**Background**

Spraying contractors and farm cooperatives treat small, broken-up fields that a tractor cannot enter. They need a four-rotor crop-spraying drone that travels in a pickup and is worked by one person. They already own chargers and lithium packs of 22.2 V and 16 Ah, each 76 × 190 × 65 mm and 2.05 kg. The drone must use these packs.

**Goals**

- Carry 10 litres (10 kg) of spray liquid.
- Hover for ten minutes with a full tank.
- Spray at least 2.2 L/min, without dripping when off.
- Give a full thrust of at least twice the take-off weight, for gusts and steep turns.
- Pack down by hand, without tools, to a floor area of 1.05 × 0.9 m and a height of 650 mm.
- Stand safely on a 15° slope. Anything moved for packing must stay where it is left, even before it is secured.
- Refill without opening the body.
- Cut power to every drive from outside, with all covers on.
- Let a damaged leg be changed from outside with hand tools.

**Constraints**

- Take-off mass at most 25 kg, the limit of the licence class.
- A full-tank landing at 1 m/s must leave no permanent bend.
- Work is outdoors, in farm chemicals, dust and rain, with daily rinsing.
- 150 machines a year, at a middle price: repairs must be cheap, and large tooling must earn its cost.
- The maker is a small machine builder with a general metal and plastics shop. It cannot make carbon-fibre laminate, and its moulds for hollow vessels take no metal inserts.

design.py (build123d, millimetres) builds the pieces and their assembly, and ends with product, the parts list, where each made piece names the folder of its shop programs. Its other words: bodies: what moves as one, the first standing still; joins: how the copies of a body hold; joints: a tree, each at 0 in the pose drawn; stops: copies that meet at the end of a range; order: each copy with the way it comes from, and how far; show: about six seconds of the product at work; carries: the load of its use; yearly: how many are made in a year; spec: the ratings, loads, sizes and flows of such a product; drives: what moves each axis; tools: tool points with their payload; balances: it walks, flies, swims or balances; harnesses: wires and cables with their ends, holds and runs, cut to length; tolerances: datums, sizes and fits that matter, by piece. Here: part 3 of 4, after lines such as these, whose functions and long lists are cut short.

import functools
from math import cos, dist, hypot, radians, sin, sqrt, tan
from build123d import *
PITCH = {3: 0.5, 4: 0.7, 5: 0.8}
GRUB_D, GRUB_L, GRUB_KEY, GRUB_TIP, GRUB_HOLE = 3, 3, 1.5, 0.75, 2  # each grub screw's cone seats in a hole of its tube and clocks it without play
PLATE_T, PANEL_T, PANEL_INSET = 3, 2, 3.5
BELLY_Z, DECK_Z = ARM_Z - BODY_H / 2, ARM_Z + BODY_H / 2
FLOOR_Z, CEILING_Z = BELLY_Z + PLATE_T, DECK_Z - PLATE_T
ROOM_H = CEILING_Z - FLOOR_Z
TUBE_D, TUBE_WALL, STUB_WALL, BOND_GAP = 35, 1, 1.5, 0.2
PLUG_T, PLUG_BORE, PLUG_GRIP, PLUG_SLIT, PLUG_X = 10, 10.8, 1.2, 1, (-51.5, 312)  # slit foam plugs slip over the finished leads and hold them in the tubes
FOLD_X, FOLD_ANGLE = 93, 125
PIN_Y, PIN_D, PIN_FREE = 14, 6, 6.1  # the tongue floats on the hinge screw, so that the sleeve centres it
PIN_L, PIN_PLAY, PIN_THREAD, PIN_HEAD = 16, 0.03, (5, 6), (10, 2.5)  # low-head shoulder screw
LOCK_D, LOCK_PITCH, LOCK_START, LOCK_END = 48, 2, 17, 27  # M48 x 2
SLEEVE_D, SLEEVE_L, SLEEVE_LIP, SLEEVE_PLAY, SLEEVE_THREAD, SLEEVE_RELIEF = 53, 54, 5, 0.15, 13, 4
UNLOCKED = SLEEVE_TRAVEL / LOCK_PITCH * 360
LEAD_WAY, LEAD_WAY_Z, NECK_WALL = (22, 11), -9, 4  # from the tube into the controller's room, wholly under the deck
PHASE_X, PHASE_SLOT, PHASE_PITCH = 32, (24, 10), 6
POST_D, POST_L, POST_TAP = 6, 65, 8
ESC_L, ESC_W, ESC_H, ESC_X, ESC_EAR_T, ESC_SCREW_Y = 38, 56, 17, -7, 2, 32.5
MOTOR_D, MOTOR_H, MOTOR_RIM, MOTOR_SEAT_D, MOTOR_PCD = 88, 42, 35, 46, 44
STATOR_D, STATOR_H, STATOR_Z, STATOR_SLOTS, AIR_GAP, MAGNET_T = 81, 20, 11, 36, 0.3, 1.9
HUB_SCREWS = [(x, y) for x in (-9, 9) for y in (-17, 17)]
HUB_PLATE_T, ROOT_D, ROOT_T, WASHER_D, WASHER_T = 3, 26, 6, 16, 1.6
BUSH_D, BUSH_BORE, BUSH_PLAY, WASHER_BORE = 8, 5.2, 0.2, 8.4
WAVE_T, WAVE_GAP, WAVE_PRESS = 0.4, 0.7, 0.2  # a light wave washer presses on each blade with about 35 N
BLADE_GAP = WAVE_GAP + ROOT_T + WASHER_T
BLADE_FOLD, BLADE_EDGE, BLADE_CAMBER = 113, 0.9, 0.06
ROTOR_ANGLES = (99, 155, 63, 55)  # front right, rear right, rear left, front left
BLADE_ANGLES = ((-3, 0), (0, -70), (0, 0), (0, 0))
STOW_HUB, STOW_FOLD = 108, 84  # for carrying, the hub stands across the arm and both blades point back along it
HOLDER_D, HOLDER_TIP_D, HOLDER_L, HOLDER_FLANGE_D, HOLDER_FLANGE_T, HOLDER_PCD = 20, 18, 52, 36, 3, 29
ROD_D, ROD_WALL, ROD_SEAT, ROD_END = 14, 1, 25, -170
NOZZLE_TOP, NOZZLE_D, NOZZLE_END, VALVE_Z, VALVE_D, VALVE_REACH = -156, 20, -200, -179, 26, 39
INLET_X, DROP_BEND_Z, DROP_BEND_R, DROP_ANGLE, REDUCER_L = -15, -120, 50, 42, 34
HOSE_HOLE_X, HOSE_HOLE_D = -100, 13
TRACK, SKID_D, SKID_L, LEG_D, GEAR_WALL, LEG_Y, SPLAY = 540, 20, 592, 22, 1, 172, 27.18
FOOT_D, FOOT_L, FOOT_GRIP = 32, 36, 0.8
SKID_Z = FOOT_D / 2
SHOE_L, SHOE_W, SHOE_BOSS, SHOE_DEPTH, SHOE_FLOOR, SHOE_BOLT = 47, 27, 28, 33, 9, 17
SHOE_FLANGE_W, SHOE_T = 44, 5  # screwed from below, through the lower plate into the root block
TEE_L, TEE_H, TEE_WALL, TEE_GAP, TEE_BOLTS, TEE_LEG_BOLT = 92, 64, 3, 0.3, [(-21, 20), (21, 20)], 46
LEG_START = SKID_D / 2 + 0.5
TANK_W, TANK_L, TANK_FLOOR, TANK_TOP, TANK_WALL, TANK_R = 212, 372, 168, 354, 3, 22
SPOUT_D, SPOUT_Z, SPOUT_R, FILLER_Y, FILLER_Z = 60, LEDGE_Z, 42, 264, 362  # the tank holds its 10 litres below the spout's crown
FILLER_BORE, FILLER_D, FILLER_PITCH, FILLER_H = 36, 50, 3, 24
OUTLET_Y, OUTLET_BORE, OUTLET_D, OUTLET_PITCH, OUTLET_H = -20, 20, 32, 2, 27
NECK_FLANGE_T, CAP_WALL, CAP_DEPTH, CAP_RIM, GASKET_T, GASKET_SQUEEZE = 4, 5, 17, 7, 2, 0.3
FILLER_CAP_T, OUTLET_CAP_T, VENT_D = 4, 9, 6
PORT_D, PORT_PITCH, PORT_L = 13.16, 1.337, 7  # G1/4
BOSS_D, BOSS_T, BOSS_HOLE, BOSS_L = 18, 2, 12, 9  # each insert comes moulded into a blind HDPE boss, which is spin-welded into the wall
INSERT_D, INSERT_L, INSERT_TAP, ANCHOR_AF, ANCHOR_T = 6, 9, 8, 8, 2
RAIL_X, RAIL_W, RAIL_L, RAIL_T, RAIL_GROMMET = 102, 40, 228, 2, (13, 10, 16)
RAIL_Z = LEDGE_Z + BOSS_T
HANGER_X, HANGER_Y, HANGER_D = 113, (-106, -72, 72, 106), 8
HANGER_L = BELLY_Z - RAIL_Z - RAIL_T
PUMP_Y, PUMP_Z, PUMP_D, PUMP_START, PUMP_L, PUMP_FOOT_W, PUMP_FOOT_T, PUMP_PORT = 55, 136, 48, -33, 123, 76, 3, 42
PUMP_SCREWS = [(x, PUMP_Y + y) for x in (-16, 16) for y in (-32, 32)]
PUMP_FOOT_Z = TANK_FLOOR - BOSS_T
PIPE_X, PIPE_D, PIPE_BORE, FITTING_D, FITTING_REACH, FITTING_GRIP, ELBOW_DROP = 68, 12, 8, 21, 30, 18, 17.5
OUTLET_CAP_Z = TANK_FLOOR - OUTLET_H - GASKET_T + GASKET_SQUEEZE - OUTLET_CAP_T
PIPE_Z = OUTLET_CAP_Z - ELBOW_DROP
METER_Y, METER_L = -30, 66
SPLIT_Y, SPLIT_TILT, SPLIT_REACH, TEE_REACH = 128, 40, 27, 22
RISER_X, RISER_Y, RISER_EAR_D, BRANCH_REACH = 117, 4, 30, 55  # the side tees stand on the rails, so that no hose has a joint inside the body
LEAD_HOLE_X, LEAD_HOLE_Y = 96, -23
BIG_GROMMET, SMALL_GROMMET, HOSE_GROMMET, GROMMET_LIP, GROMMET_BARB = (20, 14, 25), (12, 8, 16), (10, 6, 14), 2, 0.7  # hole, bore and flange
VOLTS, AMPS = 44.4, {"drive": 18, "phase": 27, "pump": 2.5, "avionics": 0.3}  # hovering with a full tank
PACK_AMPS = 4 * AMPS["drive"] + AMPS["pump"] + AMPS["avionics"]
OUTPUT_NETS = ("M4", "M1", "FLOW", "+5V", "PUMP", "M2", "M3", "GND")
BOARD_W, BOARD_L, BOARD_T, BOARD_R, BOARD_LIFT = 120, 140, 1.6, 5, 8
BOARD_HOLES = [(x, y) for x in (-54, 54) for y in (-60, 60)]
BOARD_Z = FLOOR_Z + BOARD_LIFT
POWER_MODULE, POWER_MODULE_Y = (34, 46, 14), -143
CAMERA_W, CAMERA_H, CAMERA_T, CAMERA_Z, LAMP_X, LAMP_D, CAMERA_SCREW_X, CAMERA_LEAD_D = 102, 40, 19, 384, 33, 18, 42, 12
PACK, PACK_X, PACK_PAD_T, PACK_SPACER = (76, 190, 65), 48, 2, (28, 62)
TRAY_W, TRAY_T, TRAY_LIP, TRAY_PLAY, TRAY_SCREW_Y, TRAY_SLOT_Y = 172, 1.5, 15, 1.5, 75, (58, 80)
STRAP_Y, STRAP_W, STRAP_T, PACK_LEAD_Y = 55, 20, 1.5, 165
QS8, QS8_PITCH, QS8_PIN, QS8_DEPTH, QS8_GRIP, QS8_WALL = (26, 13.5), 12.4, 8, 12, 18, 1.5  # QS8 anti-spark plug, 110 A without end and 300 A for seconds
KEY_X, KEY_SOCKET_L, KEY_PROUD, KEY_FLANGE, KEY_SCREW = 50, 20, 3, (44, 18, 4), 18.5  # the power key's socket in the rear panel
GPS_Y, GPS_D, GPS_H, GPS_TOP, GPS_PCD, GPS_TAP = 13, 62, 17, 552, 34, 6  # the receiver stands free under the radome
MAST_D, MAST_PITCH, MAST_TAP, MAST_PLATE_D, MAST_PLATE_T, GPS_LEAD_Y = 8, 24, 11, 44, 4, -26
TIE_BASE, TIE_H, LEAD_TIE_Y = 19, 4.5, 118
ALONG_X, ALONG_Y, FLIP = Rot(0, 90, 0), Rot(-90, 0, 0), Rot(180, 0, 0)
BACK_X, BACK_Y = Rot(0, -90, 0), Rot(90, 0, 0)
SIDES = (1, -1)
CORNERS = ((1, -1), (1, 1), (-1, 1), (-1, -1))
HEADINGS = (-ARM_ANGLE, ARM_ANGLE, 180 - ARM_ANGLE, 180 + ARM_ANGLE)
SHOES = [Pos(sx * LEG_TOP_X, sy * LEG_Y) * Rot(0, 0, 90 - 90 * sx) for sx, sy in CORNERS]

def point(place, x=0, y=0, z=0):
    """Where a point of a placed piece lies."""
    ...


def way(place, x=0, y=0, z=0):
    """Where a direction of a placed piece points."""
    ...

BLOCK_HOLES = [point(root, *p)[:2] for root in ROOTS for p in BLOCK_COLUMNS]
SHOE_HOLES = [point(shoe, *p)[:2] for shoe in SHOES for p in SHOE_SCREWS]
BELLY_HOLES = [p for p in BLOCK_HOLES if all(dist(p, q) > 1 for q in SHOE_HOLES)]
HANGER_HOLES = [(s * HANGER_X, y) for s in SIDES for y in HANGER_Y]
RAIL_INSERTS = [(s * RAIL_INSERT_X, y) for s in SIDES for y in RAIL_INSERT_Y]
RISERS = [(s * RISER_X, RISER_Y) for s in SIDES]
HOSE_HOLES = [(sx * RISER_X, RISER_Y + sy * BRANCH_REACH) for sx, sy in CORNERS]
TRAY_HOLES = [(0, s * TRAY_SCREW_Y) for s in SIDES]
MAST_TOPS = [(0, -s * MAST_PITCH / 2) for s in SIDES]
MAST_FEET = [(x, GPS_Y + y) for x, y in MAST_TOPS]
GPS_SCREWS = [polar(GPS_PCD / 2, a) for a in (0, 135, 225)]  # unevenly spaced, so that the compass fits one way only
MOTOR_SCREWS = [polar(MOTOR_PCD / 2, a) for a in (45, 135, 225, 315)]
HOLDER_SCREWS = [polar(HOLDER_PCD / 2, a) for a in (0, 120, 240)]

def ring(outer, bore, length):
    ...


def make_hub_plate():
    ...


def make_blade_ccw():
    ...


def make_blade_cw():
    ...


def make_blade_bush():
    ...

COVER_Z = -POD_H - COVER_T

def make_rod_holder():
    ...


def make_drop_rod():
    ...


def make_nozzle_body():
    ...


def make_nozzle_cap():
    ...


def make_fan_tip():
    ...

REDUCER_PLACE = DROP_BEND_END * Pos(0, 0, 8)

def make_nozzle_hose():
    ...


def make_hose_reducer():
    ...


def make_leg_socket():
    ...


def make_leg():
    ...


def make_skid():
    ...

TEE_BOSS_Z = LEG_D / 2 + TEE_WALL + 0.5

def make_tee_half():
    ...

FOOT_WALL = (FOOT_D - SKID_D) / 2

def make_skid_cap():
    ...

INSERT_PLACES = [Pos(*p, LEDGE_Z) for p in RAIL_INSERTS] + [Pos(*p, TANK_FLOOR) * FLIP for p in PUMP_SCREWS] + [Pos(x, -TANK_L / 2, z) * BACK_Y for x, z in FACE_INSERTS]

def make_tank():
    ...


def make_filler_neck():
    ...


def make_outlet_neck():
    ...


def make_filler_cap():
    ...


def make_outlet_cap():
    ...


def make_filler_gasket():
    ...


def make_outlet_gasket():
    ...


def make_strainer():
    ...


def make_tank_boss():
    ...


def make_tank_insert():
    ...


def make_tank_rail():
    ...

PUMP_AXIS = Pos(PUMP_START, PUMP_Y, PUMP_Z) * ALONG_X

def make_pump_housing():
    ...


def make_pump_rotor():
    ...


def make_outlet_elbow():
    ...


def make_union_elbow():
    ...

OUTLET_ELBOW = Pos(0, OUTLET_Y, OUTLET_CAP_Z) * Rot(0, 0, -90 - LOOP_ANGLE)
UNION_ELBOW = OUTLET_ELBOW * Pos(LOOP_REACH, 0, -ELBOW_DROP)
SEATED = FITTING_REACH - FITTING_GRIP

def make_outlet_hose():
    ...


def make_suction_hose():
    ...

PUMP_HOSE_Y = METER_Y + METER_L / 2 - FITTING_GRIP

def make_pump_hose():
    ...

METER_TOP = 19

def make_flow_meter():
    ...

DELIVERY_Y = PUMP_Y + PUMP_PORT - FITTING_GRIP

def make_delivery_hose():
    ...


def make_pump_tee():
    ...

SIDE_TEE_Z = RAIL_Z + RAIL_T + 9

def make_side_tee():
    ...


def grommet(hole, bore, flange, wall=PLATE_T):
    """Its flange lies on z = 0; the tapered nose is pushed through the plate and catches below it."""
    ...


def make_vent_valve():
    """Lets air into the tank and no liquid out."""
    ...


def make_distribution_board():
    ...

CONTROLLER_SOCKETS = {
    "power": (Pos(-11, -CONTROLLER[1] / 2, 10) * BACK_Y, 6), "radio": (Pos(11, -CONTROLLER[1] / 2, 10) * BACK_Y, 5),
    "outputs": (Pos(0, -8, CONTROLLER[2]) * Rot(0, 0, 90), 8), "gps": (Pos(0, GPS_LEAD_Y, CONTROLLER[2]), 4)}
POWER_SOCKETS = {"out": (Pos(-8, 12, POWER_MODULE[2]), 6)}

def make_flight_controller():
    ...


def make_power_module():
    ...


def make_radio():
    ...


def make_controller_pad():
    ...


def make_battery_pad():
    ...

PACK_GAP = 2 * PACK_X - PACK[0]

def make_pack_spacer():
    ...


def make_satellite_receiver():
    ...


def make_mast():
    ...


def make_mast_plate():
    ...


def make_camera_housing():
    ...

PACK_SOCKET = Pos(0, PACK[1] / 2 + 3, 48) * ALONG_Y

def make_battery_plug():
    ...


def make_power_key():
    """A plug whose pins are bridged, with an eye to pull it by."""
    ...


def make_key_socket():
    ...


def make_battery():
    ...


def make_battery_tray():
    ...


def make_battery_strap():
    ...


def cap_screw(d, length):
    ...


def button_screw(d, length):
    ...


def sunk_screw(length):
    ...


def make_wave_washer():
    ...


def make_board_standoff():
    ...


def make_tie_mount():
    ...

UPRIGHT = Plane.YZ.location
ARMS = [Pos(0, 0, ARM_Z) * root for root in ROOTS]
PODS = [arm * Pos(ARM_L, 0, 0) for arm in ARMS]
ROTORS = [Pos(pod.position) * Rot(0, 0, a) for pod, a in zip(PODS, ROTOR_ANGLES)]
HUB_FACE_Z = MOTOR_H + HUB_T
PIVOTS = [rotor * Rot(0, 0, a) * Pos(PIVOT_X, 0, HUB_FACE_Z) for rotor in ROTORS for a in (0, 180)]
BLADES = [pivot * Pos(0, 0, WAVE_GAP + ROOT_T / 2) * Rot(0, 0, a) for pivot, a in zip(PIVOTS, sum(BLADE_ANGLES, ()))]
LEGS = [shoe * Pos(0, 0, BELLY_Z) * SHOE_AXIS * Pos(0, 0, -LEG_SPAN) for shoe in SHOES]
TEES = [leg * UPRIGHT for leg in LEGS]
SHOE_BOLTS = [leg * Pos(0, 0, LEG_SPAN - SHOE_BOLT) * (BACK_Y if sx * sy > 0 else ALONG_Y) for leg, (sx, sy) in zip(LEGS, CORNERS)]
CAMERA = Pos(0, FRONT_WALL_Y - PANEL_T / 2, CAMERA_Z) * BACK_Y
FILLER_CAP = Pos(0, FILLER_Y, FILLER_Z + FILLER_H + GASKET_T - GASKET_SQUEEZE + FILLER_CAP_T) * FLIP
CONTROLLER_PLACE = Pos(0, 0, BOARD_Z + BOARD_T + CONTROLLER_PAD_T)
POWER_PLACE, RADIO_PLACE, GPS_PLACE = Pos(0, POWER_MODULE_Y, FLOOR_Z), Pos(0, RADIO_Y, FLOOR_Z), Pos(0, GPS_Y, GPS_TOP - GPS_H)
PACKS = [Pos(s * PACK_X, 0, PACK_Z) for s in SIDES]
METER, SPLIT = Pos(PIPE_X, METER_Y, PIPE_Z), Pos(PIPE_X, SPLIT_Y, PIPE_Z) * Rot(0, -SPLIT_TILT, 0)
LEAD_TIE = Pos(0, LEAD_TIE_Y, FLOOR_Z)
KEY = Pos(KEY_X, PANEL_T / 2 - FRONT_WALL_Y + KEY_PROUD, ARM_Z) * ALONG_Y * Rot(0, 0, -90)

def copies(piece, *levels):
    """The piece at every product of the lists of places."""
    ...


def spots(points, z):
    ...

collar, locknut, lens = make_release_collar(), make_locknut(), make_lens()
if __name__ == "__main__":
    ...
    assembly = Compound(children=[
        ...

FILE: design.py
        *copies(make_blade_cw(), BLADES[0:2] + BLADES[4:6]),  # Propeller blade CW
        *copies(make_blade_ccw(), BLADES[2:4] + BLADES[6:8]),  # Propeller blade CCW
        *copies(make_blade_bush(), PIVOTS),  # Blade bush
        *copies(make_wave_washer(), PIVOTS),  # Wave washer
        *copies(ring(WASHER_D, WASHER_BORE, WASHER_T), PIVOTS, Pos(0, 0, WAVE_GAP + ROOT_T)),  # Blade washer
        *copies(make_hub_plate(), ROTORS, Pos(0, 0, HUB_FACE_Z + BLADE_GAP)),  # Hub plate
        *copies(cap_screw(5, 18), PIVOTS, Pos(0, 0, BLADE_GAP + HUB_PLATE_T)),  # Blade bolt
        *copies(make_rod_holder(), PODS, Pos(0, 0, COVER_Z) * FLIP),  # Rod holder
        *copies(button_screw(3, 6), PODS, spots(HOLDER_SCREWS, COVER_Z - HOLDER_FLANGE_T), FLIP),  # Holder screw
        *copies(make_drop_rod(), PODS, Pos(0, 0, ROD_END)),  # Drop rod
        *copies(make_nozzle_body(), PODS),  # Nozzle body
        *copies(make_nozzle_cap(), PODS, Pos(0, 0, NOZZLE_END)),  # Nozzle cap
        *copies(make_fan_tip(), [Pos(pod.position) for pod in PODS], Pos(0, 0, NOZZLE_END)),  # Fan tip
        *copies(make_nozzle_hose(), PODS),  # Nozzle hose
        *copies(make_hose_reducer(), PODS, REDUCER_PLACE),  # Hose reducer
        *copies(make_leg_socket(), Pos(0, 0, BELLY_Z), SHOES),  # Leg socket
        *copies(cap_screw(4, 14), spots(SHOE_HOLES, BELLY_Z - SHOE_T), FLIP),  # Socket screw
        *copies(make_leg(), LEGS, Pos(0, 0, LEG_START)),  # Leg
        *copies(cap_screw(4, 35), SHOE_BOLTS, Pos(0, 0, SHOE_W / 2)),  # Socket bolt
        *copies(locknut, SHOE_BOLTS, Pos(0, 0, -SHOE_W / 2) * FLIP),  # Socket nut
        *copies(make_skid(), [Pos(s * TRACK / 2, -SKID_L / 2, SKID_Z) * Rot(0, -s * SPLAY, 0) for s in SIDES], ALONG_Y),  # Skid
        *copies(make_tee_half(), TEES, [Rot(0, a, 0) for a in (0, 180)]),  # Tee half
        *copies(cap_screw(4, 14), TEES, spots(TEE_BOLTS, TEE_GAP + TEE_WALL)),  # Gusset bolt
        *copies(locknut, TEES, spots(TEE_BOLTS, -TEE_GAP - TEE_WALL), FLIP),  # Gusset nut
        *copies(cap_screw(4, 35), TEES, Pos(0, TEE_LEG_BOLT, TEE_BOSS_Z)),  # Leg bolt
        *copies(locknut, TEES, Pos(0, TEE_LEG_BOLT, -TEE_BOSS_Z) * FLIP),  # Leg nut
        *copies(make_skid_cap(), [Pos(sx * TRACK / 2, sy * (SKID_L / 2 + FOOT_WALL - FOOT_L), SKID_Z) * Rot(-90 * sy, 0, 0) for sx, sy in CORNERS]),  # Skid cap
        Location() * make_tank(),  # Tank-1
        *copies(make_tank_boss(), INSERT_PLACES),  # Tank boss
        *copies(make_tank_insert(), INSERT_PLACES),  # Tank insert
        Pos(0, FILLER_Y, FILLER_Z) * make_filler_neck(),  # Filler neck-1
        FILLER_CAP * make_filler_cap(),  # Filler cap-1
        FILLER_CAP * Pos(0, 0, FILLER_CAP_T) * make_filler_gasket(),  # Filler gasket-1
        FILLER_CAP * FLIP * make_vent_valve(),  # Vent valve-1
        Pos(0, OUTLET_Y, TANK_FLOOR) * FLIP * make_outlet_neck(),  # Outlet neck-1
        Pos(0, OUTLET_Y, TANK_FLOOR - OUTLET_H) * make_strainer(),  # Strainer-1
        Pos(0, OUTLET_Y, OUTLET_CAP_Z) * make_outlet_cap(),  # Outlet cap-1
        Pos(0, OUTLET_Y, OUTLET_CAP_Z + OUTLET_CAP_T) * make_outlet_gasket(),  # Outlet gasket-1
        *copies(make_tank_rail(), [Pos(0, 0, RAIL_Z), Pos(0, 0, RAIL_Z + RAIL_T) * Rot(0, 180, 0)]),  # Tank rail
        *copies(button_screw(4, 8), spots(RAIL_INSERTS, RAIL_Z + RAIL_T)),  # Rail screw
        Pos(HANGER_X, LEAD_HOLE_Y, RAIL_Z + RAIL_T) * grommet(*RAIL_GROMMET, RAIL_T),  # Rail grommet-1
        *copies(grommet(*BIG_GROMMET, RAIL_T), spots(RISERS, RAIL_Z + RAIL_T)),  # Tee grommet
        *copies(ring(HANGER_D, 4, HANGER_L), spots(HANGER_HOLES, RAIL_Z + RAIL_T)),  # Tank post
        *copies(button_screw(4, 10), spots(HANGER_HOLES, FLOOR_Z)),  # Post top screw
        *copies(button_screw(4, 10), spots(HANGER_HOLES, RAIL_Z), FLIP),  # Post foot screw
        Location() * make_pump_housing(),  # Pump housing-1
        PUMP_AXIS * make_pump_rotor(),  # Pump rotor-1
        *copies(collar, Pos(PIPE_X, PUMP_Y, PIPE_Z), [ALONG_Y, BACK_Y], Pos(0, 0, PUMP_PORT)),  # Pump collar
        *copies(button_screw(4, 10), spots(PUMP_SCREWS, PUMP_FOOT_Z - PUMP_FOOT_T), FLIP),  # Pump screw
        OUTLET_ELBOW * make_outlet_elbow(),  # Outlet elbow-1
        OUTLET_ELBOW * Pos(FITTING_REACH, 0, -ELBOW_DROP) * ALONG_X * collar,  # Outlet elbow collar-1
        OUTLET_ELBOW * Pos(SEATED, 0, -ELBOW_DROP) * ALONG_X * make_outlet_hose(),  # Outlet hose-1
        UNION_ELBOW * make_union_elbow(),  # Union elbow-1
        *copies(collar, UNION_ELBOW, [BACK_X, ALONG_Y], Pos(0, 0, FITTING_REACH)),  # Union collar
        Location() * make_suction_hose(),  # Suction hose-1
        METER * make_flow_meter(),  # Flow meter-1
        *copies(collar, METER, [ALONG_Y, BACK_Y], Pos(0, 0, METER_L / 2)),  # Meter collar
        Pos(PIPE_X, PUMP_HOSE_Y, PIPE_Z) * ALONG_Y * make_pump_hose(),  # Pump hose-1
        Pos(PIPE_X, DELIVERY_Y, PIPE_Z) * ALONG_Y * make_delivery_hose(),  # Delivery hose-1
        SPLIT * make_pump_tee(),  # Pump tee-1
        *copies(make_side_tee(), spots(RISERS, SIDE_TEE_Z)),  # Side tee
        *copies(grommet(*HOSE_GROMMET), spots(HOSE_HOLES, FLOOR_Z)),  # Hose grommet
        Pos(LEAD_HOLE_X, LEAD_HOLE_Y, FLOOR_Z) * grommet(*BIG_GROMMET),  # Floor grommet-1
        Pos(0, GPS_LEAD_Y, DECK_Z) * grommet(*SMALL_GROMMET),  # Mast grommet-1
        Pos(0, 0, BOARD_Z) * make_distribution_board(),  # Distribution board-1
        *copies(make_board_standoff(), spots(BOARD_HOLES, FLOOR_Z)),  # Board standoff
        *copies(button_screw(3, 6), spots(BOARD_HOLES, BELLY_Z), FLIP),  # Standoff screw
        *copies(button_screw(3, 6), spots(BOARD_HOLES, BOARD_Z + BOARD_T)),  # Board screw
        LEAD_TIE * make_tie_mount(),  # Tie mount-1
        Pos(0, 0, BOARD_Z + BOARD_T) * make_controller_pad(),  # Controller pad-1
        CONTROLLER_PLACE * make_flight_controller(),  # Flight controller-1
        POWER_PLACE * make_power_module(),  # Power module-1
        RADIO_PLACE * make_radio(),  # Radio-1
        CAMERA * make_camera_housing(),  # Camera housing-1
        CAMERA * Pos(0, 0, CAMERA_T - 2) * lens,  # Camera lens-1
        *copies(lens, CAMERA, [Pos(s * LAMP_X, 0, CAMERA_T - 2) for s in SIDES]),  # Headlamp
        *copies(button_screw(3, 8), CAMERA, [Pos(s * CAMERA_SCREW_X, 0, -PANEL_T) for s in SIDES], FLIP),  # Camera screw
        Pos(0, 0, DECK_Z) * make_battery_tray(),  # Battery tray-1
        *copies(button_screw(4, 12), spots(TRAY_HOLES, DECK_Z + TRAY_T)),  # Tray screw
        *copies(locknut, spots(TRAY_HOLES, CEILING_Z), FLIP),  # Tray nut
        *copies(make_battery_pad(), PACKS, Pos(0, 0, -PACK_PAD_T)),  # Battery pad
        *copies(make_pack_spacer(), [Pos(-PACK_GAP / 2, s * STRAP_Y, DECK_Z + TRAY_T + PACK_SPACER[1] / 2) for s in SIDES], UPRIGHT),  # Pack spacer
        *copies(make_battery(), PACKS),  # Battery
        *copies(make_battery_plug(), PACKS, PACK_SOCKET),  # Battery plug
        KEY * make_key_socket(),  # Key socket-1
        *copies(button_screw(3, 6), KEY, [Pos(s * KEY_SCREW, 0, -KEY_PROUD) for s in SIDES]),  # Key socket screw
        KEY * make_power_key(),  # Power key-1
        *copies(make_battery_strap(), [Pos(0, s * STRAP_Y, CEILING_Z) for s in SIDES]),  # Battery strap
        *copies(make_mast(), spots(MAST_FEET, DECK_Z + TRAY_T)),  # Mast
        *copies(cap_screw(4, 12), spots(MAST_FEET, CEILING_Z), FLIP),  # Mast foot screw
        GPS_PLACE * Pos(0, 0, -MAST_PLATE_T) * make_mast_plate(),  # Mast plate-1
        *copies(sunk_screw(12), GPS_PLACE, spots(MAST_TOPS, 0)),  # Mast top screw
        GPS_PLACE * make_satellite_receiver(),  # Satellite receiver-1
        *copies(button_screw(3, 8), GPS_PLACE, spots(GPS_SCREWS, -MAST_PLATE_T), FLIP),  # Receiver screw
    ])


# ======== The product

FOUR = (1, 2, 3, 4)
TOP, BOTTOM = (0, 0, 1), (0, 0, -1)
ALLOY, STRONG_ALLOY, SHEET, LAMINATE, NYLON = "aluminium 6061-T6", "aluminium 7075-T6", "aluminium 5052-H32", "phenolic laminate", "PA6-GF30"
BLACK, CARBON, WHITE = "black anodised", "#26272a plastic", "#f1f1ec plastic"
MOTOR = "brushless outrunner motor 8120, 100 KV, 44.4 V, 2.6 N m rated, 5.5 N m peak"
ESC = "potted FOC speed controller 12S 80 A with navigation lamp"
NOZZLE = "spray nozzle with anti-drip valve, 8 mm push-in inlet, strainer and 110-015 fan tip"
PUMP = "diaphragm pump with brushless motor 44.4 V 110 W, 5 L/min, IP67, driver and 3.5 bar bypass valve built in"
WELD_BOSS = "blind spin-weld boss, HDPE, hole 12, flange 18, with moulded-in brass insert M4"
CAMERA_UNIT = "FPV camera 5 V 3 W with two LED lamps"
STUD_ELBOW, UNION, FLOW_METER = "push-in elbow G1/4 with sealing ring, 12 mm tube, 10 bar", "push-in union elbow, 12 mm tube, 10 bar", "Hall flow meter 5 V, 0.2 to 6 L/min, 12 mm push-in"


def made(name, material, finish, **more):
    return {name: {"folder": name.lower().replace(" ", "_"), "material": material, "finish": finish, **more}}


def bought(name, sold_as, material, finish, grams, **more):
    return {name: {"bought": sold_as, "material": material, "finish": finish, "grams": grams, **more}}


def standard(sold_as, *names):
    return {name: {"bought": sold_as, "material": "stainless steel 304", "finish": "stainless steel"} for name in names}


def thread(male, d, pitch, start, end, at=(0, 0)):
    return {"male": male, "d": d, "pitch": pitch, "from": [*at, start], "to": [*at, end]}


def some(name, count, set_number=1):
    """The copies of a piece that belong to one set, when each set has so many."""
    return [f"{name}-{(set_number - 1) * count + n + 1}" for n in range(count)]


def blade_name(k, n):
    return f"Propeller blade {'CW' if k % 2 else 'CCW'}-{(k - 1) // 2 * 2 + n}"


def parked(turns=0):
    """The rotors as they stand for carrying, after so many turns in their own sense."""
    return {f"rotor {k}": (heading + STOW_HUB - drawn + 180) % 360 - 180 + (-1) ** k * 360 * turns for k, heading, drawn in zip(FOUR, HEADINGS, ROTOR_ANGLES)}


def blades_at(angle, rotors=FOUR):
    """Both blades of each rotor, folded toward each other by that angle."""
    return {f"blade {k}{letter}": side * angle - drawn for k in rotors for letter, side, drawn in zip("ab", SIDES, BLADE_ANGLES[k - 1])}


def put(names, source=None, travel=30, **more):
    return {"put": [names] if isinstance(names, str) else names, **({"from": source, "travel": travel} if source else {}), **more}


def group(name, steps, source, travel):
    return [{"group": name, "steps": steps}, put("@" + name, source, travel)]


pieces = {
    **made("Lower plate", LAMINATE, CARBON), **made("Upper plate", LAMINATE, CARBON),
    **made("Front panel", LAMINATE, CARBON), **made("Rear panel", LAMINATE, CARBON), **made("Side panel", LAMINATE, CARBON),
    **made("Root block", ALLOY, BLACK), **made("Root seal", "rubber EPDM", "black rubber"),
    **made("Canopy", "ASA", "#ee2a20 plastic"), **made("Radome", "ASA", "white plastic"),
    **made("Arm stub", ALLOY, BLACK), **made("Arm tube", ALLOY, BLACK), **made("Tube plug", "foam", "dark grey foam"), **made("Hinge tongue", STRONG_ALLOY, BLACK),
    **made("Hinge fork", STRONG_ALLOY, BLACK, threads=[thread(True, LOCK_D, LOCK_PITCH, -LOCK_START, -LOCK_END)]),

    **made("Lock sleeve", ALLOY, BLACK, threads=[thread(False, LOCK_D, LOCK_PITCH, 0, SLEEVE_THREAD)]),
    **made("Sleeve collar", "rubber EPDM", "black rubber"),
    **made("Motor mount", ALLOY, BLACK), **made("Mount cap", ALLOY, BLACK), **made("Cap gasket", "foam", "black foam"), **made("Pod cover", ALLOY, BLACK), **made("Guard bow", SHEET, BLACK),
    **made("Propeller hub", STRONG_ALLOY, BLACK), **made("Hub plate", STRONG_ALLOY, BLACK), **made("Blade bush", "stainless steel 303", "stainless steel"),
    **made("Propeller blade CW", NYLON, "#767b86 plastic"), **made("Propeller blade CCW", NYLON, "#767b86 plastic"),
    **made("Rod holder", ALLOY, BLACK), **made("Drop rod", ALLOY, BLACK),
    **made("Leg socket", ALLOY, BLACK), **made("Leg", STRONG_ALLOY, "aluminium"), **made("Skid", STRONG_ALLOY, "aluminium"),
    **made("Tee half", NYLON, "#c9ccd0 plastic"), **made("Skid cap", "rubber EPDM", "black rubber"),
    **made("Tank", "HDPE", WHITE), **made("Tank rail", SHEET, BLACK),
    **made("Filler neck", "HDPE", WHITE, threads=[thread(True, FILLER_D, FILLER_PITCH, FILLER_H, NECK_FLANGE_T + 2 * FILLER_PITCH)]),
    **made("Outlet neck", "HDPE", WHITE, threads=[thread(True, OUTLET_D, OUTLET_PITCH, OUTLET_H, NECK_FLANGE_T + 2 * OUTLET_PITCH)]),
    **made("Filler cap", "PP", "black plastic", threads=[thread(False, FILLER_D, FILLER_PITCH, FILLER_CAP_T + 2 * FILLER_PITCH, FILLER_CAP_T + CAP_DEPTH)]),
    **made("Outlet cap", "PP", "black plastic", threads=[thread(False, OUTLET_D, OUTLET_PITCH, OUTLET_CAP_T + 2 * OUTLET_PITCH, OUTLET_CAP_T + CAP_DEPTH), thread(False, PORT_D, PORT_PITCH, 0, OUTLET_CAP_T)]),
    **made("Filler gasket", "rubber FKM", "black rubber"), **made("Outlet gasket", "rubber FKM", "black rubber"),
    **made("Distribution board", "FR4", "black plastic"), **made("Controller pad", "foam", "dark grey foam"), **made("Pack spacer", "foam", "dark grey foam"),
    **made("Battery tray", SHEET, BLACK), **made("Battery pad", "foam", "dark grey foam"), **made("Mast", ALLOY, BLACK), **made("Mast plate", SHEET, BLACK),
    **bought("Motor base", MOTOR, "aluminium", BLACK, 70, threads=[thread(False, 4, PITCH[4], 0, 8, p) for p in MOTOR_SCREWS]),
    **bought("Motor stator", MOTOR, "copper", "copper", 340),
    **bought("Motor bearing outer ring", MOTOR, "steel", "steel", 7), **bought("Motor bearing inner ring", MOTOR, "steel", "steel", 4),
    **bought("Motor bell", MOTOR, "aluminium", BLACK, 135, threads=[thread(False, 3, PITCH[3], MOTOR_H, MOTOR_H - 7, p) for p in HUB_SCREWS]),
    **bought("Motor magnets", MOTOR, "steel", "nickel", 65),
    **bought("Speed controller", ESC, "aluminium", "dark grey paint", 75), **bought("Pod lamp", ESC, "PC", "white plastic", 5),
    **bought("Guard post", "aluminium round standoff M3 x 65, female-female, outside 6", "aluminium", BLACK, 4.7, threads=[thread(False, 3, PITCH[3], 0, POST_TAP), thread(False, 3, PITCH[3], POST_L, POST_L - POST_TAP)]),
    **bought("Hinge screw", "low-head shoulder screw 6 x 16, M5 x 6, head 10 x 2.5, A4", "stainless steel 316", "stainless steel", 5.9,
             threads=[thread(True, PIN_THREAD[0], PITCH[5], -PIN_L, -PIN_L - PIN_THREAD[1])]),
    **bought("Disc spring", "disc spring DIN 2093 A, 12.5 x 6.2 x 0.7, 660 N, stainless", "stainless spring steel 301", "stainless steel", 0.5, flexible=True),
    **bought("Friction washer", "phenolic fabric washer 6.2 x 14 x 1, sanded, thickness +0/-0.03", LAMINATE, "brown plastic", 0.2),
    **{name: piece for place in ("Stub", "Fork", "Tongue", "Mount") for name, piece in bought(
        f"{place} grub screw", "cone-point set screw M3 x 3, 90 degrees, A2", "stainless steel 304", "stainless steel", 0.1, threads=[thread(True, GRUB_D, PITCH[3], 0, -GRUB_L)]).items()},
    **bought("Sleeve O-ring", "ORING 41.5x1.5", "rubber FKM", "black rubber", 0.4),
    **bought("Blade washer", "ptfe washer M8, 8.4 x 16 x 1.6", "PTFE", "white plastic", 0.5),
    **bought("Wave washer", "single-wave spring washer 8.4 x 16 x 0.4, free height 1.1, 90 N/mm", "stainless spring steel 301", "stainless steel", 0.5, flexible=True),
    **bought("Nozzle body", NOZZLE, NYLON, "black plastic", 30), **bought("Nozzle cap", NOZZLE, "acetal (POM)", "#ee2a20 plastic", 8), **bought("Fan tip", NOZZLE, "acetal (POM)", "#f07a1e plastic", 2),
    **bought("Nozzle hose", "PU hose 8 x 5, clear, 107 long", "TPU", "clear", 4),
    **bought("Hose reducer", "push-in reducer, 8 to 6 mm tube, 10 bar", "PBT", "black plastic", 5),
    **bought("Tank boss", WELD_BOSS, "HDPE", WHITE, 1.1), **bought("Tank insert", WELD_BOSS, "brass", "brass", 1.8, threads=[thread(False, 4, PITCH[4], BOSS_T, BOSS_T - INSERT_TAP)]),
    **bought("Strainer", "rimmed tank strainer, 20 mm", "PP", "white plastic", 3),
    **bought("Tank post", "aluminium round spacer M4 x 45, threaded, outside 8", "aluminium", BLACK, 4.6, threads=[thread(False, 4, PITCH[4], 0, HANGER_L)]),
    **bought("Deck post", "aluminium round spacer M4 x 50, threaded, outside 8", "aluminium", BLACK, 5.1, threads=[thread(False, 4, PITCH[4], 0, ROOM_H)]),
    **bought("Vent valve", "push-in duckbill vent, hole 6, wall 4", "rubber FKM", "black rubber", 0.5),
    **bought("Pump housing", PUMP, NYLON, "black plastic", 290), **bought("Pump rotor", PUMP, "steel", "steel", 70), **bought("Pump collar", PUMP, "acetal (POM)", "blue plastic", 1),
    **bought("Outlet elbow", STUD_ELBOW, "PBT", "black plastic", 26, threads=[thread(True, PORT_D, PORT_PITCH, 0, PORT_L)]), **bought("Outlet elbow collar", STUD_ELBOW, "acetal (POM)", "blue plastic", 1),
    **bought("Union elbow", UNION, "PBT", "black plastic", 20), **bought("Union collar", UNION, "acetal (POM)", "blue plastic", 1),
    **bought("Flow meter", FLOW_METER, "acetal (POM)", "black plastic", 40), **bought("Meter collar", FLOW_METER, "acetal (POM)", "blue plastic", 1),
    **bought("Outlet hose", "PU hose 12 x 8, 71 long", "TPU", "#4a4f58 plastic", 5), **bought("Suction hose", "PU hose 12 x 8, 165 long", "TPU", "#4a4f58 plastic", 12),
    **bought("Pump hose", "PU hose 12 x 8, 46 long", "TPU", "#4a4f58 plastic", 4), **bought("Delivery hose", "PU hose 12 x 8, 40 long", "TPU", "#4a4f58 plastic", 3),
    **bought("Pump tee", "push-in reducing tee, 8-12-8 mm tube, 10 bar", "PBT", "black plastic", 12),
    **bought("Side tee", "push-in reducing tee, 6-8-6 mm tube, 10 bar", "PBT", "black plastic", 10),
    **bought("Floor grommet", "tapered push-in grommet, hole 20, bore 14, panel 3", "rubber EPDM", "black rubber", 1.7),
    **bought("Tee grommet", "tapered push-in grommet, hole 20, bore 14, panel 2", "rubber EPDM", "black rubber", 1.5),
    **bought("Hose grommet", "tapered push-in grommet, hole 10, bore 6, panel 3", "rubber EPDM", "black rubber", 0.5),
    **bought("Mast grommet", "tapered push-in grommet, hole 12, bore 8, panel 3", "rubber EPDM", "black rubber", 0.7),
    **bought("Rail grommet", "tapered push-in grommet, hole 13, bore 10, panel 2", "rubber EPDM", "black rubber", 0.6),
    **bought("Board standoff", "hexagon standoff M3 x 8, female-female, 5.5 across flats, brass", "brass", "nickel", 1.4, threads=[thread(False, 3, PITCH[3], 0, BOARD_LIFT)]),
    **bought("Tie mount", "self-adhesive tie base 19 x 19", "PA6", "black plastic", 0.8),
    **bought("Flight controller", "agricultural flight controller 5 V 2 W, with gyroscopes, accelerometers and barometer", "aluminium", "dark grey paint", 87),
    **bought("Power module", "power module, 11 to 60 V in, 5 V 3 A out, with voltage report", "aluminium", "dark grey paint", 41),
    **bought("Radio", "2.4 GHz control, telemetry and video receiver 5 V 1 W", "ABS", "dark grey plastic", 25),
    **bought("Satellite receiver", "GNSS receiver 5 V 0.5 W with compass and status lamp, CAN", "ASA", "white plastic", 45, threads=[thread(False, 3, PITCH[3], 0, GPS_TAP, p) for p in GPS_SCREWS]),
    **bought("Camera housing", CAMERA_UNIT, "aluminium", "black plastic", 60, threads=[thread(False, 3, PITCH[3], 0, 8, (s * CAMERA_SCREW_X, 0)) for s in SIDES]),
    **bought("Camera lens", CAMERA_UNIT, "glass", "#0b0c10 plastic", 2), **bought("Headlamp", CAMERA_UNIT, "PC", "#fffbe8 plastic", 2),
    **bought("Battery", "lithium-polymer pack 6S 22.2 V 16 Ah 15C, with fuse, protection board, thermistor and QS8 socket", "PVC", "#30343c plastic", 2050),
    **bought("Battery plug", "QS8 anti-spark plug 500 V, 110 A, 300 A peak, solder cups for AWG6", "PA6", "black plastic", 20),
    **bought("Key socket", "QS8 anti-spark panel socket 500 V, 110 A, 300 A peak, solder cups for AWG6", "PA6", "black plastic", 24,
             threads=[thread(False, 3, PITCH[3], -KEY_PROUD - PANEL_T, -KEY_PROUD - PANEL_T - KEY_FLANGE[2], (s * KEY_SCREW, 0)) for s in SIDES]),
    **bought("Power key", "QS8 anti-spark loop key 500 V, 110 A, 300 A peak", "PA6", "#ee2a20 plastic", 26),
    **bought("Battery strap", "hook-and-loop webbing strap 20 x 600 with buckle", "fabric", "black fabric", 14),
    **bought("Canopy screw", "knurled thumb screw M3 x 10, with collar, head 12 x 7.5", "stainless steel 303", "stainless steel", 3.8, threads=[thread(True, 3, PITCH[3], 0, -10)]),
    **standard("ISO4762 M4x12", "Lower plate screw", "Upper plate screw", "Mast foot screw"), **standard("ISO4762 M4x14", "Gusset bolt", "Socket screw"),
    **standard("ISO4762 M4x35", "Socket bolt", "Leg bolt"),
    **standard("ISO4762 M3x10", "Hub screw"), **standard("ISO4762 M3x14", "Mount screw"), **standard("ISO4762 M5x18", "Blade bolt"),
    **standard("ISO7380 M3x5", "Controller screw"), **standard("ISO7380 M3x6", "Holder screw", "Standoff screw", "Board screw", "Key socket screw"),
    **standard("ISO7380 M3x8", "Cover screw", "Guard screw", "Guard foot screw", "Camera screw", "Receiver screw"), **standard("ISO7380 M4x8", "Rail screw"),
    **standard("ISO7380 M4x10", "Post top screw", "Post foot screw", "Pump screw", "Deck post top screw", "Deck post foot screw"), **standard("ISO7380 M4x12", "Tray screw"),
    **standard("ISO10642 M4x10", "Motor screw"), **standard("ISO10642 M4x12", "Mast top screw"),
    **standard("ISO10511 M4", "Socket nut", "Gusset nut", "Leg nut", "Tray nut"),
}

bodies = {"frame": ["Lower plate-1"], "pump rotor": ["Pump rotor-1"], "filler cap": ["Filler cap-1", "Filler gasket-1", "Vent valve-1"]}
joins = [
    ["Filler neck-1", "Tank-1", "weld"], ["Outlet neck-1", "Tank-1", "weld"], *[[boss, "Tank-1", "weld"] for boss in some("Tank boss", len(INSERT_PLACES))],  # spin welds
    ["Vent valve-1", "Filler cap-1", "snap"],
    # Every hose is gripped by its fitting's toothed collet and lets go when the collar is pushed
    ["Outlet hose-1", "Outlet elbow-1", "press"], ["Outlet hose-1", "Union elbow-1", "press"], ["Suction hose-1", "Union elbow-1", "press"], ["Suction hose-1", "Union collar-2", "press"],
    ["Suction hose-1", "Flow meter-1", "press"], ["Pump hose-1", "Flow meter-1", "press"], ["Pump hose-1", "Pump housing-1", "press"],
    ["Delivery hose-1", "Pump housing-1", "press"], ["Delivery hose-1", "Pump tee-1", "press"],
    *[[name, "Lower plate-1", "snap"] for name in ("Floor grommet-1", *some("Hose grommet", 4))],
    ["Mast grommet-1", "Upper plate-1", "snap"], ["Rail grommet-1", "Tank rail-1", "snap"],
    *[[f"Tee grommet-{n}", f"Tank rail-{n}", "snap"] for n in (1, 2)],
    *[[f"Skid cap-{k}", f"Skid-{(k + 1) // 2}", "press"] for k in FOUR],
    *[[f"Side tee-{n}", f"Tee grommet-{n}", "press"] for n in (1, 2)],
    *[[f"Leg-{k}", f"Leg socket-{k}", "glue"] for k in FOUR],
    *[[name, "Lower plate-1", "glue"] for name in ("Front panel-1", "Rear panel-1", *some("Side panel", 2))],
    ["Radome-1", "Canopy-1", "glue"],
    # The plugs' sprung pins grip in their sockets, and are pulled by hand
    *[[f"Battery plug-{n}", f"Battery-{n}", "press"] for n in (1, 2)], ["Power key-1", "Key socket-1", "press"],
    # Avionics, tie bases, pads and spacers sit on double-sided tape and peel off
    ["Controller pad-1", "Distribution board-1", "glue"], ["Flight controller-1", "Controller pad-1", "glue"],
    ["Power module-1", "Lower plate-1", "glue"], ["Radio-1", "Lower plate-1", "glue"], ["Tie mount-1", "Lower plate-1", "glue"],
    *[[name, "Battery tray-1", "glue"] for name in some("Battery pad", 2) + some("Pack spacer", 2)],
    *[[strap, held, "tie"] for strap in some("Battery strap", 2) for held in ("Upper plate-1", "Battery-1", "Battery-2")],
]
joints = [
    {"name": "pump", "type": "hinge", "on": "frame", "moves": "pump rotor", "at": point(PUMP_AXIS, z=30), "axis": [1, 0, 0]},
    {"name": "filler", "type": "screw", "on": "frame", "moves": "filler cap", "at": point(FILLER_CAP), "axis": TOP, "pitch": FILLER_PITCH, "range": [0, 6 * 360], "comes_out": True},
]
drives = [{"joint": "pump", "by": ["Pump housing-1", "Pump rotor-1"], "rated": 0.2, "peak": 0.4, "speed": 3500 * 6}]
stops, arm_steps, pod_steps, propeller_steps, gear_steps = [], [], [], [], []

for k, arm, pod in zip(FOUR, ARMS, PODS):
    out, back = way(arm, x=1), way(arm, x=-1)
    turning = [f"Motor bell-{k}", f"Motor magnets-{k}", *some("Motor bearing inner ring", 2, k)]
    standing = [f"Motor base-{k}", f"Motor stator-{k}", *some("Motor bearing outer ring", 2, k)]
    nozzle = [f"Nozzle body-{k}", f"Nozzle cap-{k}", f"Fan tip-{k}"]
    bodies[f"arm {k}"] = standing + nozzle + [f"Tube plug-{2 * k}"] + [name for piece, count in (
        ("Hinge tongue", 1), ("Tongue grub screw", 1), ("Arm tube", 1), ("Motor mount", 1), ("Mount cap", 1), ("Cap gasket", 1), ("Mount screw", 4), ("Mount grub screw", 1), ("Motor screw", 4), ("Speed controller", 1),
        ("Pod lamp", 1), ("Pod cover", 1), ("Cover screw", 4), ("Guard post", 5), ("Guard bow", 1), ("Guard screw", 5), ("Rod holder", 1), ("Holder screw", 3), ("Drop rod", 1),
        ("Nozzle hose", 1), ("Hose reducer", 1), ("Sleeve O-ring", 1), ("Sleeve collar", 1), ("Controller screw", 2), ("Guard foot screw", 5)) for name in some(piece, count, k)]
    bodies[f"sleeve {k}"] = [f"Lock sleeve-{k}"]
    washers, waves = some("Blade washer", 2, k), some("Wave washer", 2, k)
    bodies[f"rotor {k}"] = turning + washers + waves + [f"Propeller hub-{k}", f"Hub plate-{k}", *some("Hub screw", 4, k), *some("Blade bush", 2, k), *some("Blade bolt", 2, k)]
    joins += [
        [f"Arm stub-{k}", f"Root block-{k}", "glue"], [f"Root seal-{k}", f"Root block-{k}", "glue"],
        [f"Arm stub-{k}", f"Hinge fork-{k}", "glue"], [f"Arm tube-{k}", f"Hinge tongue-{k}", "glue"],
        [f"Sleeve collar-{k}", f"Arm tube-{k}", "press"],
        [f"Tube plug-{2 * k - 1}", f"Arm stub-{k}", "press"], [f"Tube plug-{2 * k}", f"Arm tube-{k}", "press"],
        [f"Drop rod-{k}", f"Rod holder-{k}", "glue"], [f"Drop rod-{k}", f"Nozzle body-{k}", "glue"],
        [f"Nozzle hose-{k}", f"Nozzle body-{k}", "press"], [f"Nozzle hose-{k}", f"Hose reducer-{k}", "press"]]
    joints += [
        {"name": f"fold {k}", "type": "hinge", "on": "frame", "moves": f"arm {k}", "at": point(arm, FOLD_X, PIN_Y), "axis": TOP, "range": [0, FOLD_ANGLE],
         "after": {f"lock {k}": UNLOCKED, **parked(), **blades_at(STOW_FOLD, [k])}, "holds_by": [f"Friction washer-{2 * k - 1}", f"Hinge tongue-{k}"]},
        # The sleeve's thread is on the fork: it is free after six turns and is then slid back along the tube
        {"name": f"lock {k}", "type": "screw", "on": f"arm {k}", "moves": f"sleeve {k}", "at": point(arm, FOLD_X), "axis": out, "pitch": LOCK_PITCH, "range": [0, UNLOCKED], "comes_out": True,
         "holds_by": [f"Sleeve O-ring-{k}", f"Lock sleeve-{k}"]},
        {"name": f"rotor {k}", "type": "hinge", "on": f"arm {k}", "moves": f"rotor {k}", "at": point(pod, z=STATOR_Z + STATOR_H / 2), "axis": TOP}]
    stops += [{"joint": f"fold {k}", "at": a, "between": [f"Hinge tongue-{k}", f"Hinge fork-{k}"]} for a in (0, FOLD_ANGLE)]
    drives += [{"joint": f"rotor {k}", "by": [f"Motor stator-{k}", f"Motor magnets-{k}"], "rated": 2.6, "peak": 5.5, "speed": 3850 * 6}]
    for n, letter, folded in zip((1, 2), "ab", BLADE_ANGLES[k - 1]):
        name = f"blade {k}{letter}"
        bodies[name] = [blade_name(k, n)]
        joints += [{"name": name, "type": "hinge", "on": f"rotor {k}", "moves": name, "at": point(BLADES[2 * k + n - 3]), "axis": TOP,
                    "range": [-BLADE_FOLD - folded, BLADE_FOLD - folded], "holds_by": [waves[n - 1], blade_name(k, n)]}]

    drive_unit = [put(f"Motor mount-{k}"), put(standing + turning, TOP), put(some("Motor screw", 4, k), BOTTOM, 40), put([f"Speed controller-{k}", f"Pod lamp-{k}"], BOTTOM, 40),
                  put(some("Controller screw", 2, k), BOTTOM, 40)]
    arm_steps += group(f"arm unit {k}", [
        put(f"Hinge fork-{k}"), put(f"Hinge tongue-{k}", out), put(some("Friction washer", 2, k), way(arm, y=1)), *[put(spring, TOP) for spring in some("Disc spring", 2, k)],
        put(f"Hinge screw-{k}", TOP, 40), put(f"Sleeve O-ring-{k}", out, 45), put(f"Arm stub-{k}", back, 45), put(f"Arm tube-{k}", out, 45),
        put([f"Fork grub screw-{k}", f"Tongue grub screw-{k}"], TOP), put(f"Lock sleeve-{k}", out, 360), put(f"Sleeve collar-{k}", out, 300), put(f"Root seal-{k}", back, 65), put(f"Root block-{k}", back, 65),
        put(f"Stub grub screw-{k}", way(arm, y=-1)), put(f"Tube plug-{2 * k - 1}", back), put(f"Tube plug-{2 * k}", out, 110), *group(f"drive {k}", drive_unit, out, 50),
        put(f"Cap gasket-{k}", TOP), put(f"Mount cap-{k}", TOP, 50), put(f"Mount grub screw-{k}", BOTTOM), put(some("Mount screw", 4, k), TOP)], TOP, 70)
    pod_steps += group(f"spray rod {k}", [
        put(f"Pod cover-{k}"), put(f"Rod holder-{k}", BOTTOM), put(some("Holder screw", 3, k), BOTTOM, 60), put(f"Drop rod-{k}", BOTTOM), put(nozzle, BOTTOM),
        put(f"Nozzle hose-{k}", TOP, 14), put(f"Hose reducer-{k}", way(pod * REDUCER_PLACE, z=1), 16),
        put(some("Guard post", 5, k), TOP), put(some("Guard foot screw", 5, k), BOTTOM), put(f"Guard bow-{k}", TOP), put(some("Guard screw", 5, k), TOP)], BOTTOM, 70)
    pod_steps += [put(some("Cover screw", 4, k), BOTTOM, 15)]
    propeller_steps += [*group(f"propeller {k}", [
        put(f"Propeller hub-{k}"), put(some("Blade bush", 2, k), TOP), put(waves, TOP), put([blade_name(k, 1), blade_name(k, 2)], TOP), put(washers, TOP),
        put(f"Hub plate-{k}", TOP), put(some("Blade bolt", 2, k), TOP)], TOP, 30), put(some("Hub screw", 4, k), TOP)]

for n in (1, 2):
    leg, corners = LEGS[2 * n - 1], (2 * n - 1, 2 * n)
    outward, inward = way(leg, x=1), way(leg, x=-1)
    halves = some("Tee half", 4, n)
    gear_steps += [*group(f"gear side {n}", [
        put(f"Skid-{n}"), put(halves[1::2], inward), put(some("Leg", 2, n), outward), put(halves[::2], outward),
        put(some("Gusset bolt", 4, n) + some("Leg bolt", 2, n), outward, 45), put(some("Gusset nut", 4, n) + some("Leg nut", 2, n), inward),
        *[put(f"Skid cap-{k}", (0, CORNERS[k - 1][1], 0), FOOT_L) for k in corners], put(some("Leg socket", 2, n), way(leg, z=1)),
        *[put(f"Socket bolt-{k}", way(SHOE_BOLTS[k - 1], z=1), 38) for k in corners], *[put(f"Socket nut-{k}", way(SHOE_BOLTS[k - 1], z=-1)) for k in corners]], BOTTOM, 30),
        put(some("Socket screw", 8, n), BOTTOM)]

FORE, AFT = (0, -1, 0), (0, 1, 0)
tank_steps = [
    put("Tank-1"), put("Filler neck-1", TOP), put("Outlet neck-1", BOTTOM),
    *[put([f"Tank boss-{n}", f"Tank insert-{n}"], way(place, z=1), 55) for n, place in enumerate(INSERT_PLACES, 1)],
    put(some("Tank rail", 2), TOP, 50), put(some("Rail screw", 8), TOP, 50),
    put(["Rail grommet-1", *some("Tee grommet", 2)], TOP), put(some("Side tee", 2), TOP), put("Strainer-1", BOTTOM, 50),
    *group("outlet", [put("Outlet cap-1"), put("Outlet gasket-1", TOP), put(["Outlet elbow-1", "Outlet elbow collar-1"], BOTTOM)], BOTTOM, 25),
    put("Outlet hose-1", way(OUTLET_ELBOW, x=1)), put(["Union elbow-1", *some("Union collar", 2)], way(OUTLET_ELBOW, x=1)),
    put(["Pump housing-1", "Pump rotor-1", *some("Pump collar", 2)], BOTTOM, 80), put(some("Pump screw", 4), BOTTOM),
    put("Delivery hose-1", AFT), put("Pump tee-1", AFT), put("Pump hose-1", FORE), put(["Flow meter-1", *some("Meter collar", 2)], FORE),
    put("Suction hose-1", in_place="threaded")]  # bent by hand and pushed into both fittings
order = [
    put("Lower plate-1"), put(["Floor grommet-1", *some("Hose grommet", 4)], TOP), put("Tie mount-1", TOP), put(some("Deck post", 2), TOP), put(some("Deck post foot screw", 2), BOTTOM),
    put(some("Board standoff", 4), TOP), put(some("Standoff screw", 4), BOTTOM), put("Distribution board-1", TOP, 60), put(some("Board screw", 4), TOP),
    *arm_steps, put(some("Lower plate screw", len(BELLY_HOLES)), BOTTOM), *gear_steps,
    put(some("Tank post", 8), BOTTOM), put(some("Post top screw", 8), TOP),
    *group("tank unit", tank_steps, BOTTOM, 60), put(some("Post foot screw", 8), BOTTOM),
    *group("filler lid", [put("Filler cap-1"), put("Filler gasket-1", BOTTOM), put("Vent valve-1", TOP)], TOP, 30),
    *pod_steps,
    put("Controller pad-1", TOP, 50), put("Flight controller-1", TOP, 50), put(["Power module-1", "Radio-1"], TOP, 60),
    *group("nose", [put("Front panel-1"), put(["Camera housing-1", "Camera lens-1", *some("Headlamp", 2)], FORE), put(some("Camera screw", 2), AFT)], TOP, 70),
    *group("tail", [put("Rear panel-1"), put("Key socket-1", FORE), put(some("Key socket screw", 2), AFT)], TOP, 70), put(some("Side panel", 2), TOP, 70),
    *group("deck", [
        put("Upper plate-1"), put("Mast grommet-1", TOP), put("Battery tray-1", TOP), put(some("Tray screw", 2), TOP), put(some("Tray nut", 2), BOTTOM),
        put(some("Battery pad", 2) + some("Pack spacer", 2), TOP), put(some("Mast", 2), TOP), put(some("Mast foot screw", 2), BOTTOM),
        put("Mast plate-1", TOP), put(some("Mast top screw", 2), TOP)], TOP, 30),
    put(some("Upper plate screw", len(BLOCK_HOLES)) + some("Deck post top screw", 2), TOP), put("Satellite receiver-1", TOP), put(some("Receiver screw", 3), BOTTOM),
    *propeller_steps,
    *[put(f"Battery-{n}", path=[[0, 0, 20], [s * 100, 0, 0]]) for n, s in zip((1, 2), SIDES)],
    put(some("Battery strap", 2), in_place="threaded"),  # threaded through the deck before it goes on, and only closed now
    put(some("Battery plug", 2), AFT, 20),
    *group("hood", [put("Canopy-1"), put("Radome-1", TOP)], TOP, 160), *[put(f"Canopy screw-{k}", way(arm, x=1), 15) for k, arm in zip(FOUR, ARMS)],
    put("Power key-1", AFT, 20),
]


def end(copy, by, place, **more):
    """A harness's end on a bought unit: it leaves along the place's z, with its pins along x."""
    return {"on": copy, "by": by, "at": point(place), "out": way(place, z=1), "row": way(place, x=1), **more}


def socket(copy, unit, mouth, pins, **more):
    return end(copy, f"JST GH {pins}", unit * mouth, **more)


def outlet(ref, **more):
    return {"board": "Distribution board-1", "ref": ref, **more}


def cup(copy, back, side, **more):
    """One solder cup on the back of a QS8 plug or socket: plus (1) or minus (-1)."""
    return end(copy, "solder", back * Pos(side * QS8_PITCH / 2, 0), **more)


def pack_pole(n, side):
    return cup(f"Battery-{n}", PACKS[n - 1] * PACK_SOCKET * Pos(0, 0, QS8_GRIP), side, drawn=f"Battery plug-{n}", after=f"Battery plug-{n}")


def key_pole(side):
    return cup("Key socket-1", KEY * Pos(0, 0, -KEY_SOCKET_L) * FLIP, side, after="@tail")


def controller(name, **more):
    return socket("Flight controller-1", CONTROLLER_PLACE, *CONTROLLER_SOCKETS[name], **more)


def signal_lead(name, after, a, b, route, nets, colours, amps, **more):
    """A twisted lead, pin to pin, with the current of each 5 V and ground wire."""
    wires = [[net, f"a.{n}", f"b.{n}", f"AWG26 {colour}", amps if net in ("+5V", "GND") else 0.01] for n, (net, colour) in enumerate(zip(nets, colours.split()), 1)]
    return {"name": name, "after": after, "ends": {"a": a, "b": b}, "runs": [{"via": ["a", *route, "b"], "cover": "twisted"}], "wires": wires, **more}


def arm_harness(k, arm, pod, sx, sy):
    """Supply, throttle signal and spray hose of one arm, which pass the folding joint together."""
    return {
        "name": f"Arm {k}", "after": f"@arm unit {k}",
        "ends": {"power": outlet(f"J{k + 1}", keyed="by label"), "signal": outlet(f"J{k + 5}", keyed="by label"),
                 "tee": end(f"Side tee-{1 if sx > 0 else 2}", "fitting", Pos(sx * RISER_X, RISER_Y + sy * TEE_REACH, SIDE_TEE_Z) * Rot(-90 * sy, 0, 0), after="@tank unit"),
                 "esc": end(f"Speed controller-{k}", "lead", pod * Pos(ESC_X - ESC_L / 2, 0, LEAD_WAY_Z) * BACK_X * Rot(0, 0, 90)),
                 "nozzle": end(f"Hose reducer-{k}", "fitting", pod * REDUCER_PLACE * Pos(0, 0, REDUCER_L), after=f"@spray rod {k}")},
        "holds": {"floor": {"by": f"Hose grommet-{k}", "at": [*HOSE_HOLES[k - 1], FLOOR_Z - PLATE_T / 2], "along": TOP},
                  **{name: {"by": plug, "at": point(arm, x), "along": way(arm, x=1)} for name, plug, x in zip(("root", "tip"), some("Tube plug", 2, k), PLUG_X)}},
        "runs": [["power", 100, "root"], {"via": ["signal", 110, "root"], "cover": "twisted"}, ["tee", 57, "floor"], ["floor", 172, [sx * 95, sy * 75, 388], [sx * 50, sy * 125, 394], "root"],
                 {"via": ["root", 402, point(arm, FOLD_X), "tip"], "cover": "braid"},
                 {"via": ["tip", 128, point(pod, HOSE_HOLE_X, 0, 5), "esc"], "cover": "braid"}, {"via": ["tip", 115, point(pod, HOSE_HOLE_X, 0, -TUBE_D / 2), "nozzle"], "cover": "sleeve"}],
        "wires": [["VBAT", "power.2", "esc.1", "AWG12 silicone red", AMPS["drive"]], ["GND", "power.1", "esc.2", "AWG12 silicone black", AMPS["drive"]],
                  [f"M{k}", "signal.1", "esc.3", "AWG26 silicone white", 0.01], ["GND", "signal.2", "esc.4", "AWG26 silicone black", 0.01]],
        "cables": [{"kind": "black PU hose", "d": 6, "from": "tee", "to": "nozzle"}]}


def phase_leads(k, pod):
    return {
        "name": f"Motor {k} phases", "after": f"Pod lamp-{k}",
        "ends": {"motor": end(f"Motor base-{k}", "lead", pod * Pos(PHASE_X, 0, 0) * FLIP * Rot(0, 0, 90), pitch=PHASE_PITCH),
                 "esc": end(f"Speed controller-{k}", "solder", pod * Pos(ESC_X + ESC_L / 2, 0, -17.5) * ALONG_X * Rot(0, 0, -90), pitch=PHASE_PITCH)},
        "runs": [["motor", 30, "esc"]],
        "wires": [[f"{phase}{k}", f"motor.{n}", f"esc.{n}", f"AWG10 silicone {colour}", AMPS["phase"]] for n, phase, colour in zip((1, 2, 3), "UVW", ("blue", "yellow", "orange"))]}


def side_hose(n, side, length, route):
    return {
        "name": f"Side hose {n}", "after": "Post foot screw-8",
        "ends": {"pump": end("Pump tee-1", "fitting", SPLIT * Pos(side * TEE_REACH, 0, 0) * Rot(0, 90 * side, 0)),
                 "tee": end(f"Side tee-{n}", "fitting", Pos(side * RISER_X, RISER_Y, SIDE_TEE_Z - TEE_REACH) * FLIP)},
        "runs": [["pump", length, *route, [side * RISER_X, RISER_Y, 270], "tee"]],
        "cables": [{"kind": "black PU hose", "d": 8, "from": "pump", "to": "tee"}]}


def tank_lead(name, unit, ref, route, kind, d, cores, **more):
    """The lead of a unit under the tank: up through the rail's eye and the floor to the board."""
    return {"name": name, "after": "Post foot screw-8", "ends": {"unit": unit, "board": outlet(ref, fitted_in_place=True)}, "runs": [["unit", *route, "board"]], **more,
            "cables": [{"kind": kind, "d": d, "from": "unit", "to": "board", "cores": [[net, str(n), str(n), colour, amps] for n, (net, colour, amps) in enumerate(cores, 1)]}]}


# Supply rails
#   VBAT  44.4 V from two 6S 16 Ah packs in series, 75 A in hover and 240 A for seconds, behind the packs' own protection
#         the power key in the rear panel closes the plus lead: it goes in last, with the canopy on, and pulling it makes every drive dead
#   VPUMP VBAT behind F2 (4 A), 2.5 A;  VAUX  VBAT behind F1 (2 A), 0.3 A, to the power module
#   +5V   3 A from the power module to the flight controller, which feeds radio, camera, satellite receiver and flow meter
# Loads and sensors
#   rotor motors 1 to 4: phase leads from the speed controller in each pod, which Arm 1 to 4 reach with VBAT (J2 to J5) and throttle M1 to M4 (J6 to J9)
#   pump: driver built in, Pump lead from J12;  flow meter: Flow meter lead to J13;  both signals and M1 to M4 reach the controller by Controller outputs (J10)
#   satellite receiver and compass: Satellite lead;  radio, which also carries the disarm command: Radio lead;  camera and lamps: Camera lead
harnesses = [
    {"name": "Battery lead", "after": "Distribution board-1",  # soldered and inspected on the bench, and fitted with the board
     "ends": {"board": outlet("J1"), "key": key_pole(-1), "pack": pack_pole(2, -1)},
     "holds": {"floor": {"tie": "Tie mount-1", "at": point(LEAD_TIE, z=TIE_H + 7), "along": AFT}},
     "runs": [["board", 94, [0, 70, 394], "floor"], ["floor", 108, [25, 160, 376], "key"], ["floor", 180, [-12, PACK_LEAD_Y, CEILING_Z], [-40, PACK_LEAD_Y, 455], "pack"]],
     "wires": [["VBAT", "board.1", "key.1", "AWG7 silicone red", PACK_AMPS], ["GND", "board.2", "pack.1", "AWG7 silicone black", PACK_AMPS]]},
    {"name": "Key lead", "after": "@tail", "ends": {"key": key_pole(1), "pack": pack_pole(1, 1)},
     "runs": [["key", 160, [22, PACK_LEAD_Y, CEILING_Z], [42, PACK_LEAD_Y, 455], "pack"]], "wires": [["PACK+", "key.1", "pack.1", "AWG7 silicone red", PACK_AMPS]]},

    {"name": "Pack link", "after": "Battery plug-2", "ends": {"right": pack_pole(1, -1), "left": pack_pole(2, 1)},
     "runs": [["right", 120, [0, 148, 470], "left"]], "wires": [["MID", "right.1", "left.1", "AWG7 silicone blue", PACK_AMPS]]},
    *[arm_harness(k, arm, pod, *corner) for k, arm, pod, corner in zip(FOUR, ARMS, PODS, CORNERS)],
    *[phase_leads(k, pod) for k, pod in zip(FOUR, PODS)],
    side_hose(1, 1, 242, [[108, 105, 158], [114, 35, 210]]), side_hose(2, -1, 348, [[15, 120, 92], [-55, 85, 140], [-110, 25, 200]]),
    tank_lead("Pump lead", end("Pump housing-1", "lead", Pos(30, PUMP_Y - PUMP_D / 2 + 2, PUMP_Z) * BACK_Y), "J12",
              [182, [50, -5, 148], [100, LEAD_HOLE_Y + 3, 185], "tank", 205, [HANGER_X, LEAD_HOLE_Y + 2, RAIL_Z], [LEAD_HOLE_X, LEAD_HOLE_Y + 2, BELLY_Z], [72, -10, 406]],
              "3x0.5 cable", 4.8, [("PUMP", "white", 0.01), ("GND", "black", AMPS["pump"]), ("VPUMP", "red", AMPS["pump"])],
              holds={"tank": {"by": "tape", "on": "Tank-1", "at": [TANK_W / 2 + 2.6, LEAD_HOLE_Y + 3, 250], "along": TOP}}),
    tank_lead("Flow meter lead", end("Flow meter-1", "lead", METER * Pos(0, 0, METER_TOP)), "J13",
              [340, [85, METER_Y, 165], [HANGER_X - 3, LEAD_HOLE_Y - 3, 215], [HANGER_X, LEAD_HOLE_Y - 2.6, RAIL_Z], [LEAD_HOLE_X, LEAD_HOLE_Y - 3, BELLY_Z], [70, -26, 402]],
              "3x0.14 cable", 3.2, [("FLOW", "yellow", 0.01), ("+5V", "red", 0.02), ("GND", "black", 0.02)]),
    {"name": "Power module inlet", "after": "Radio-1",
     "ends": {"module": end("Power module-1", "lead", POWER_PLACE * Pos(0, POWER_MODULE[1] / 2, 8) * ALONG_Y), "board": outlet("J11")}, "runs": [["module", 36, "board"]],
     "wires": [["GND", "module.1", "board.1", "AWG20 silicone black", AMPS["avionics"]], ["VAUX", "module.2", "board.2", "AWG20 silicone red", AMPS["avionics"]]]},
    signal_lead("Controller supply", "Radio-1", socket("Power module-1", POWER_PLACE, *POWER_SOCKETS["out"]), controller("power"), [105, [-9, -110, 394]],
                ("+5V", "+5V", "SCL", "SDA", "GND", "GND"), "red red yellow green black black", 0.7),
    signal_lead("Controller outputs", "Radio-1", controller("outputs"), outlet("J10"), [70, [-22, -8, 407]], OUTPUT_NETS, "white grey yellow red green blue violet black", 0.02),
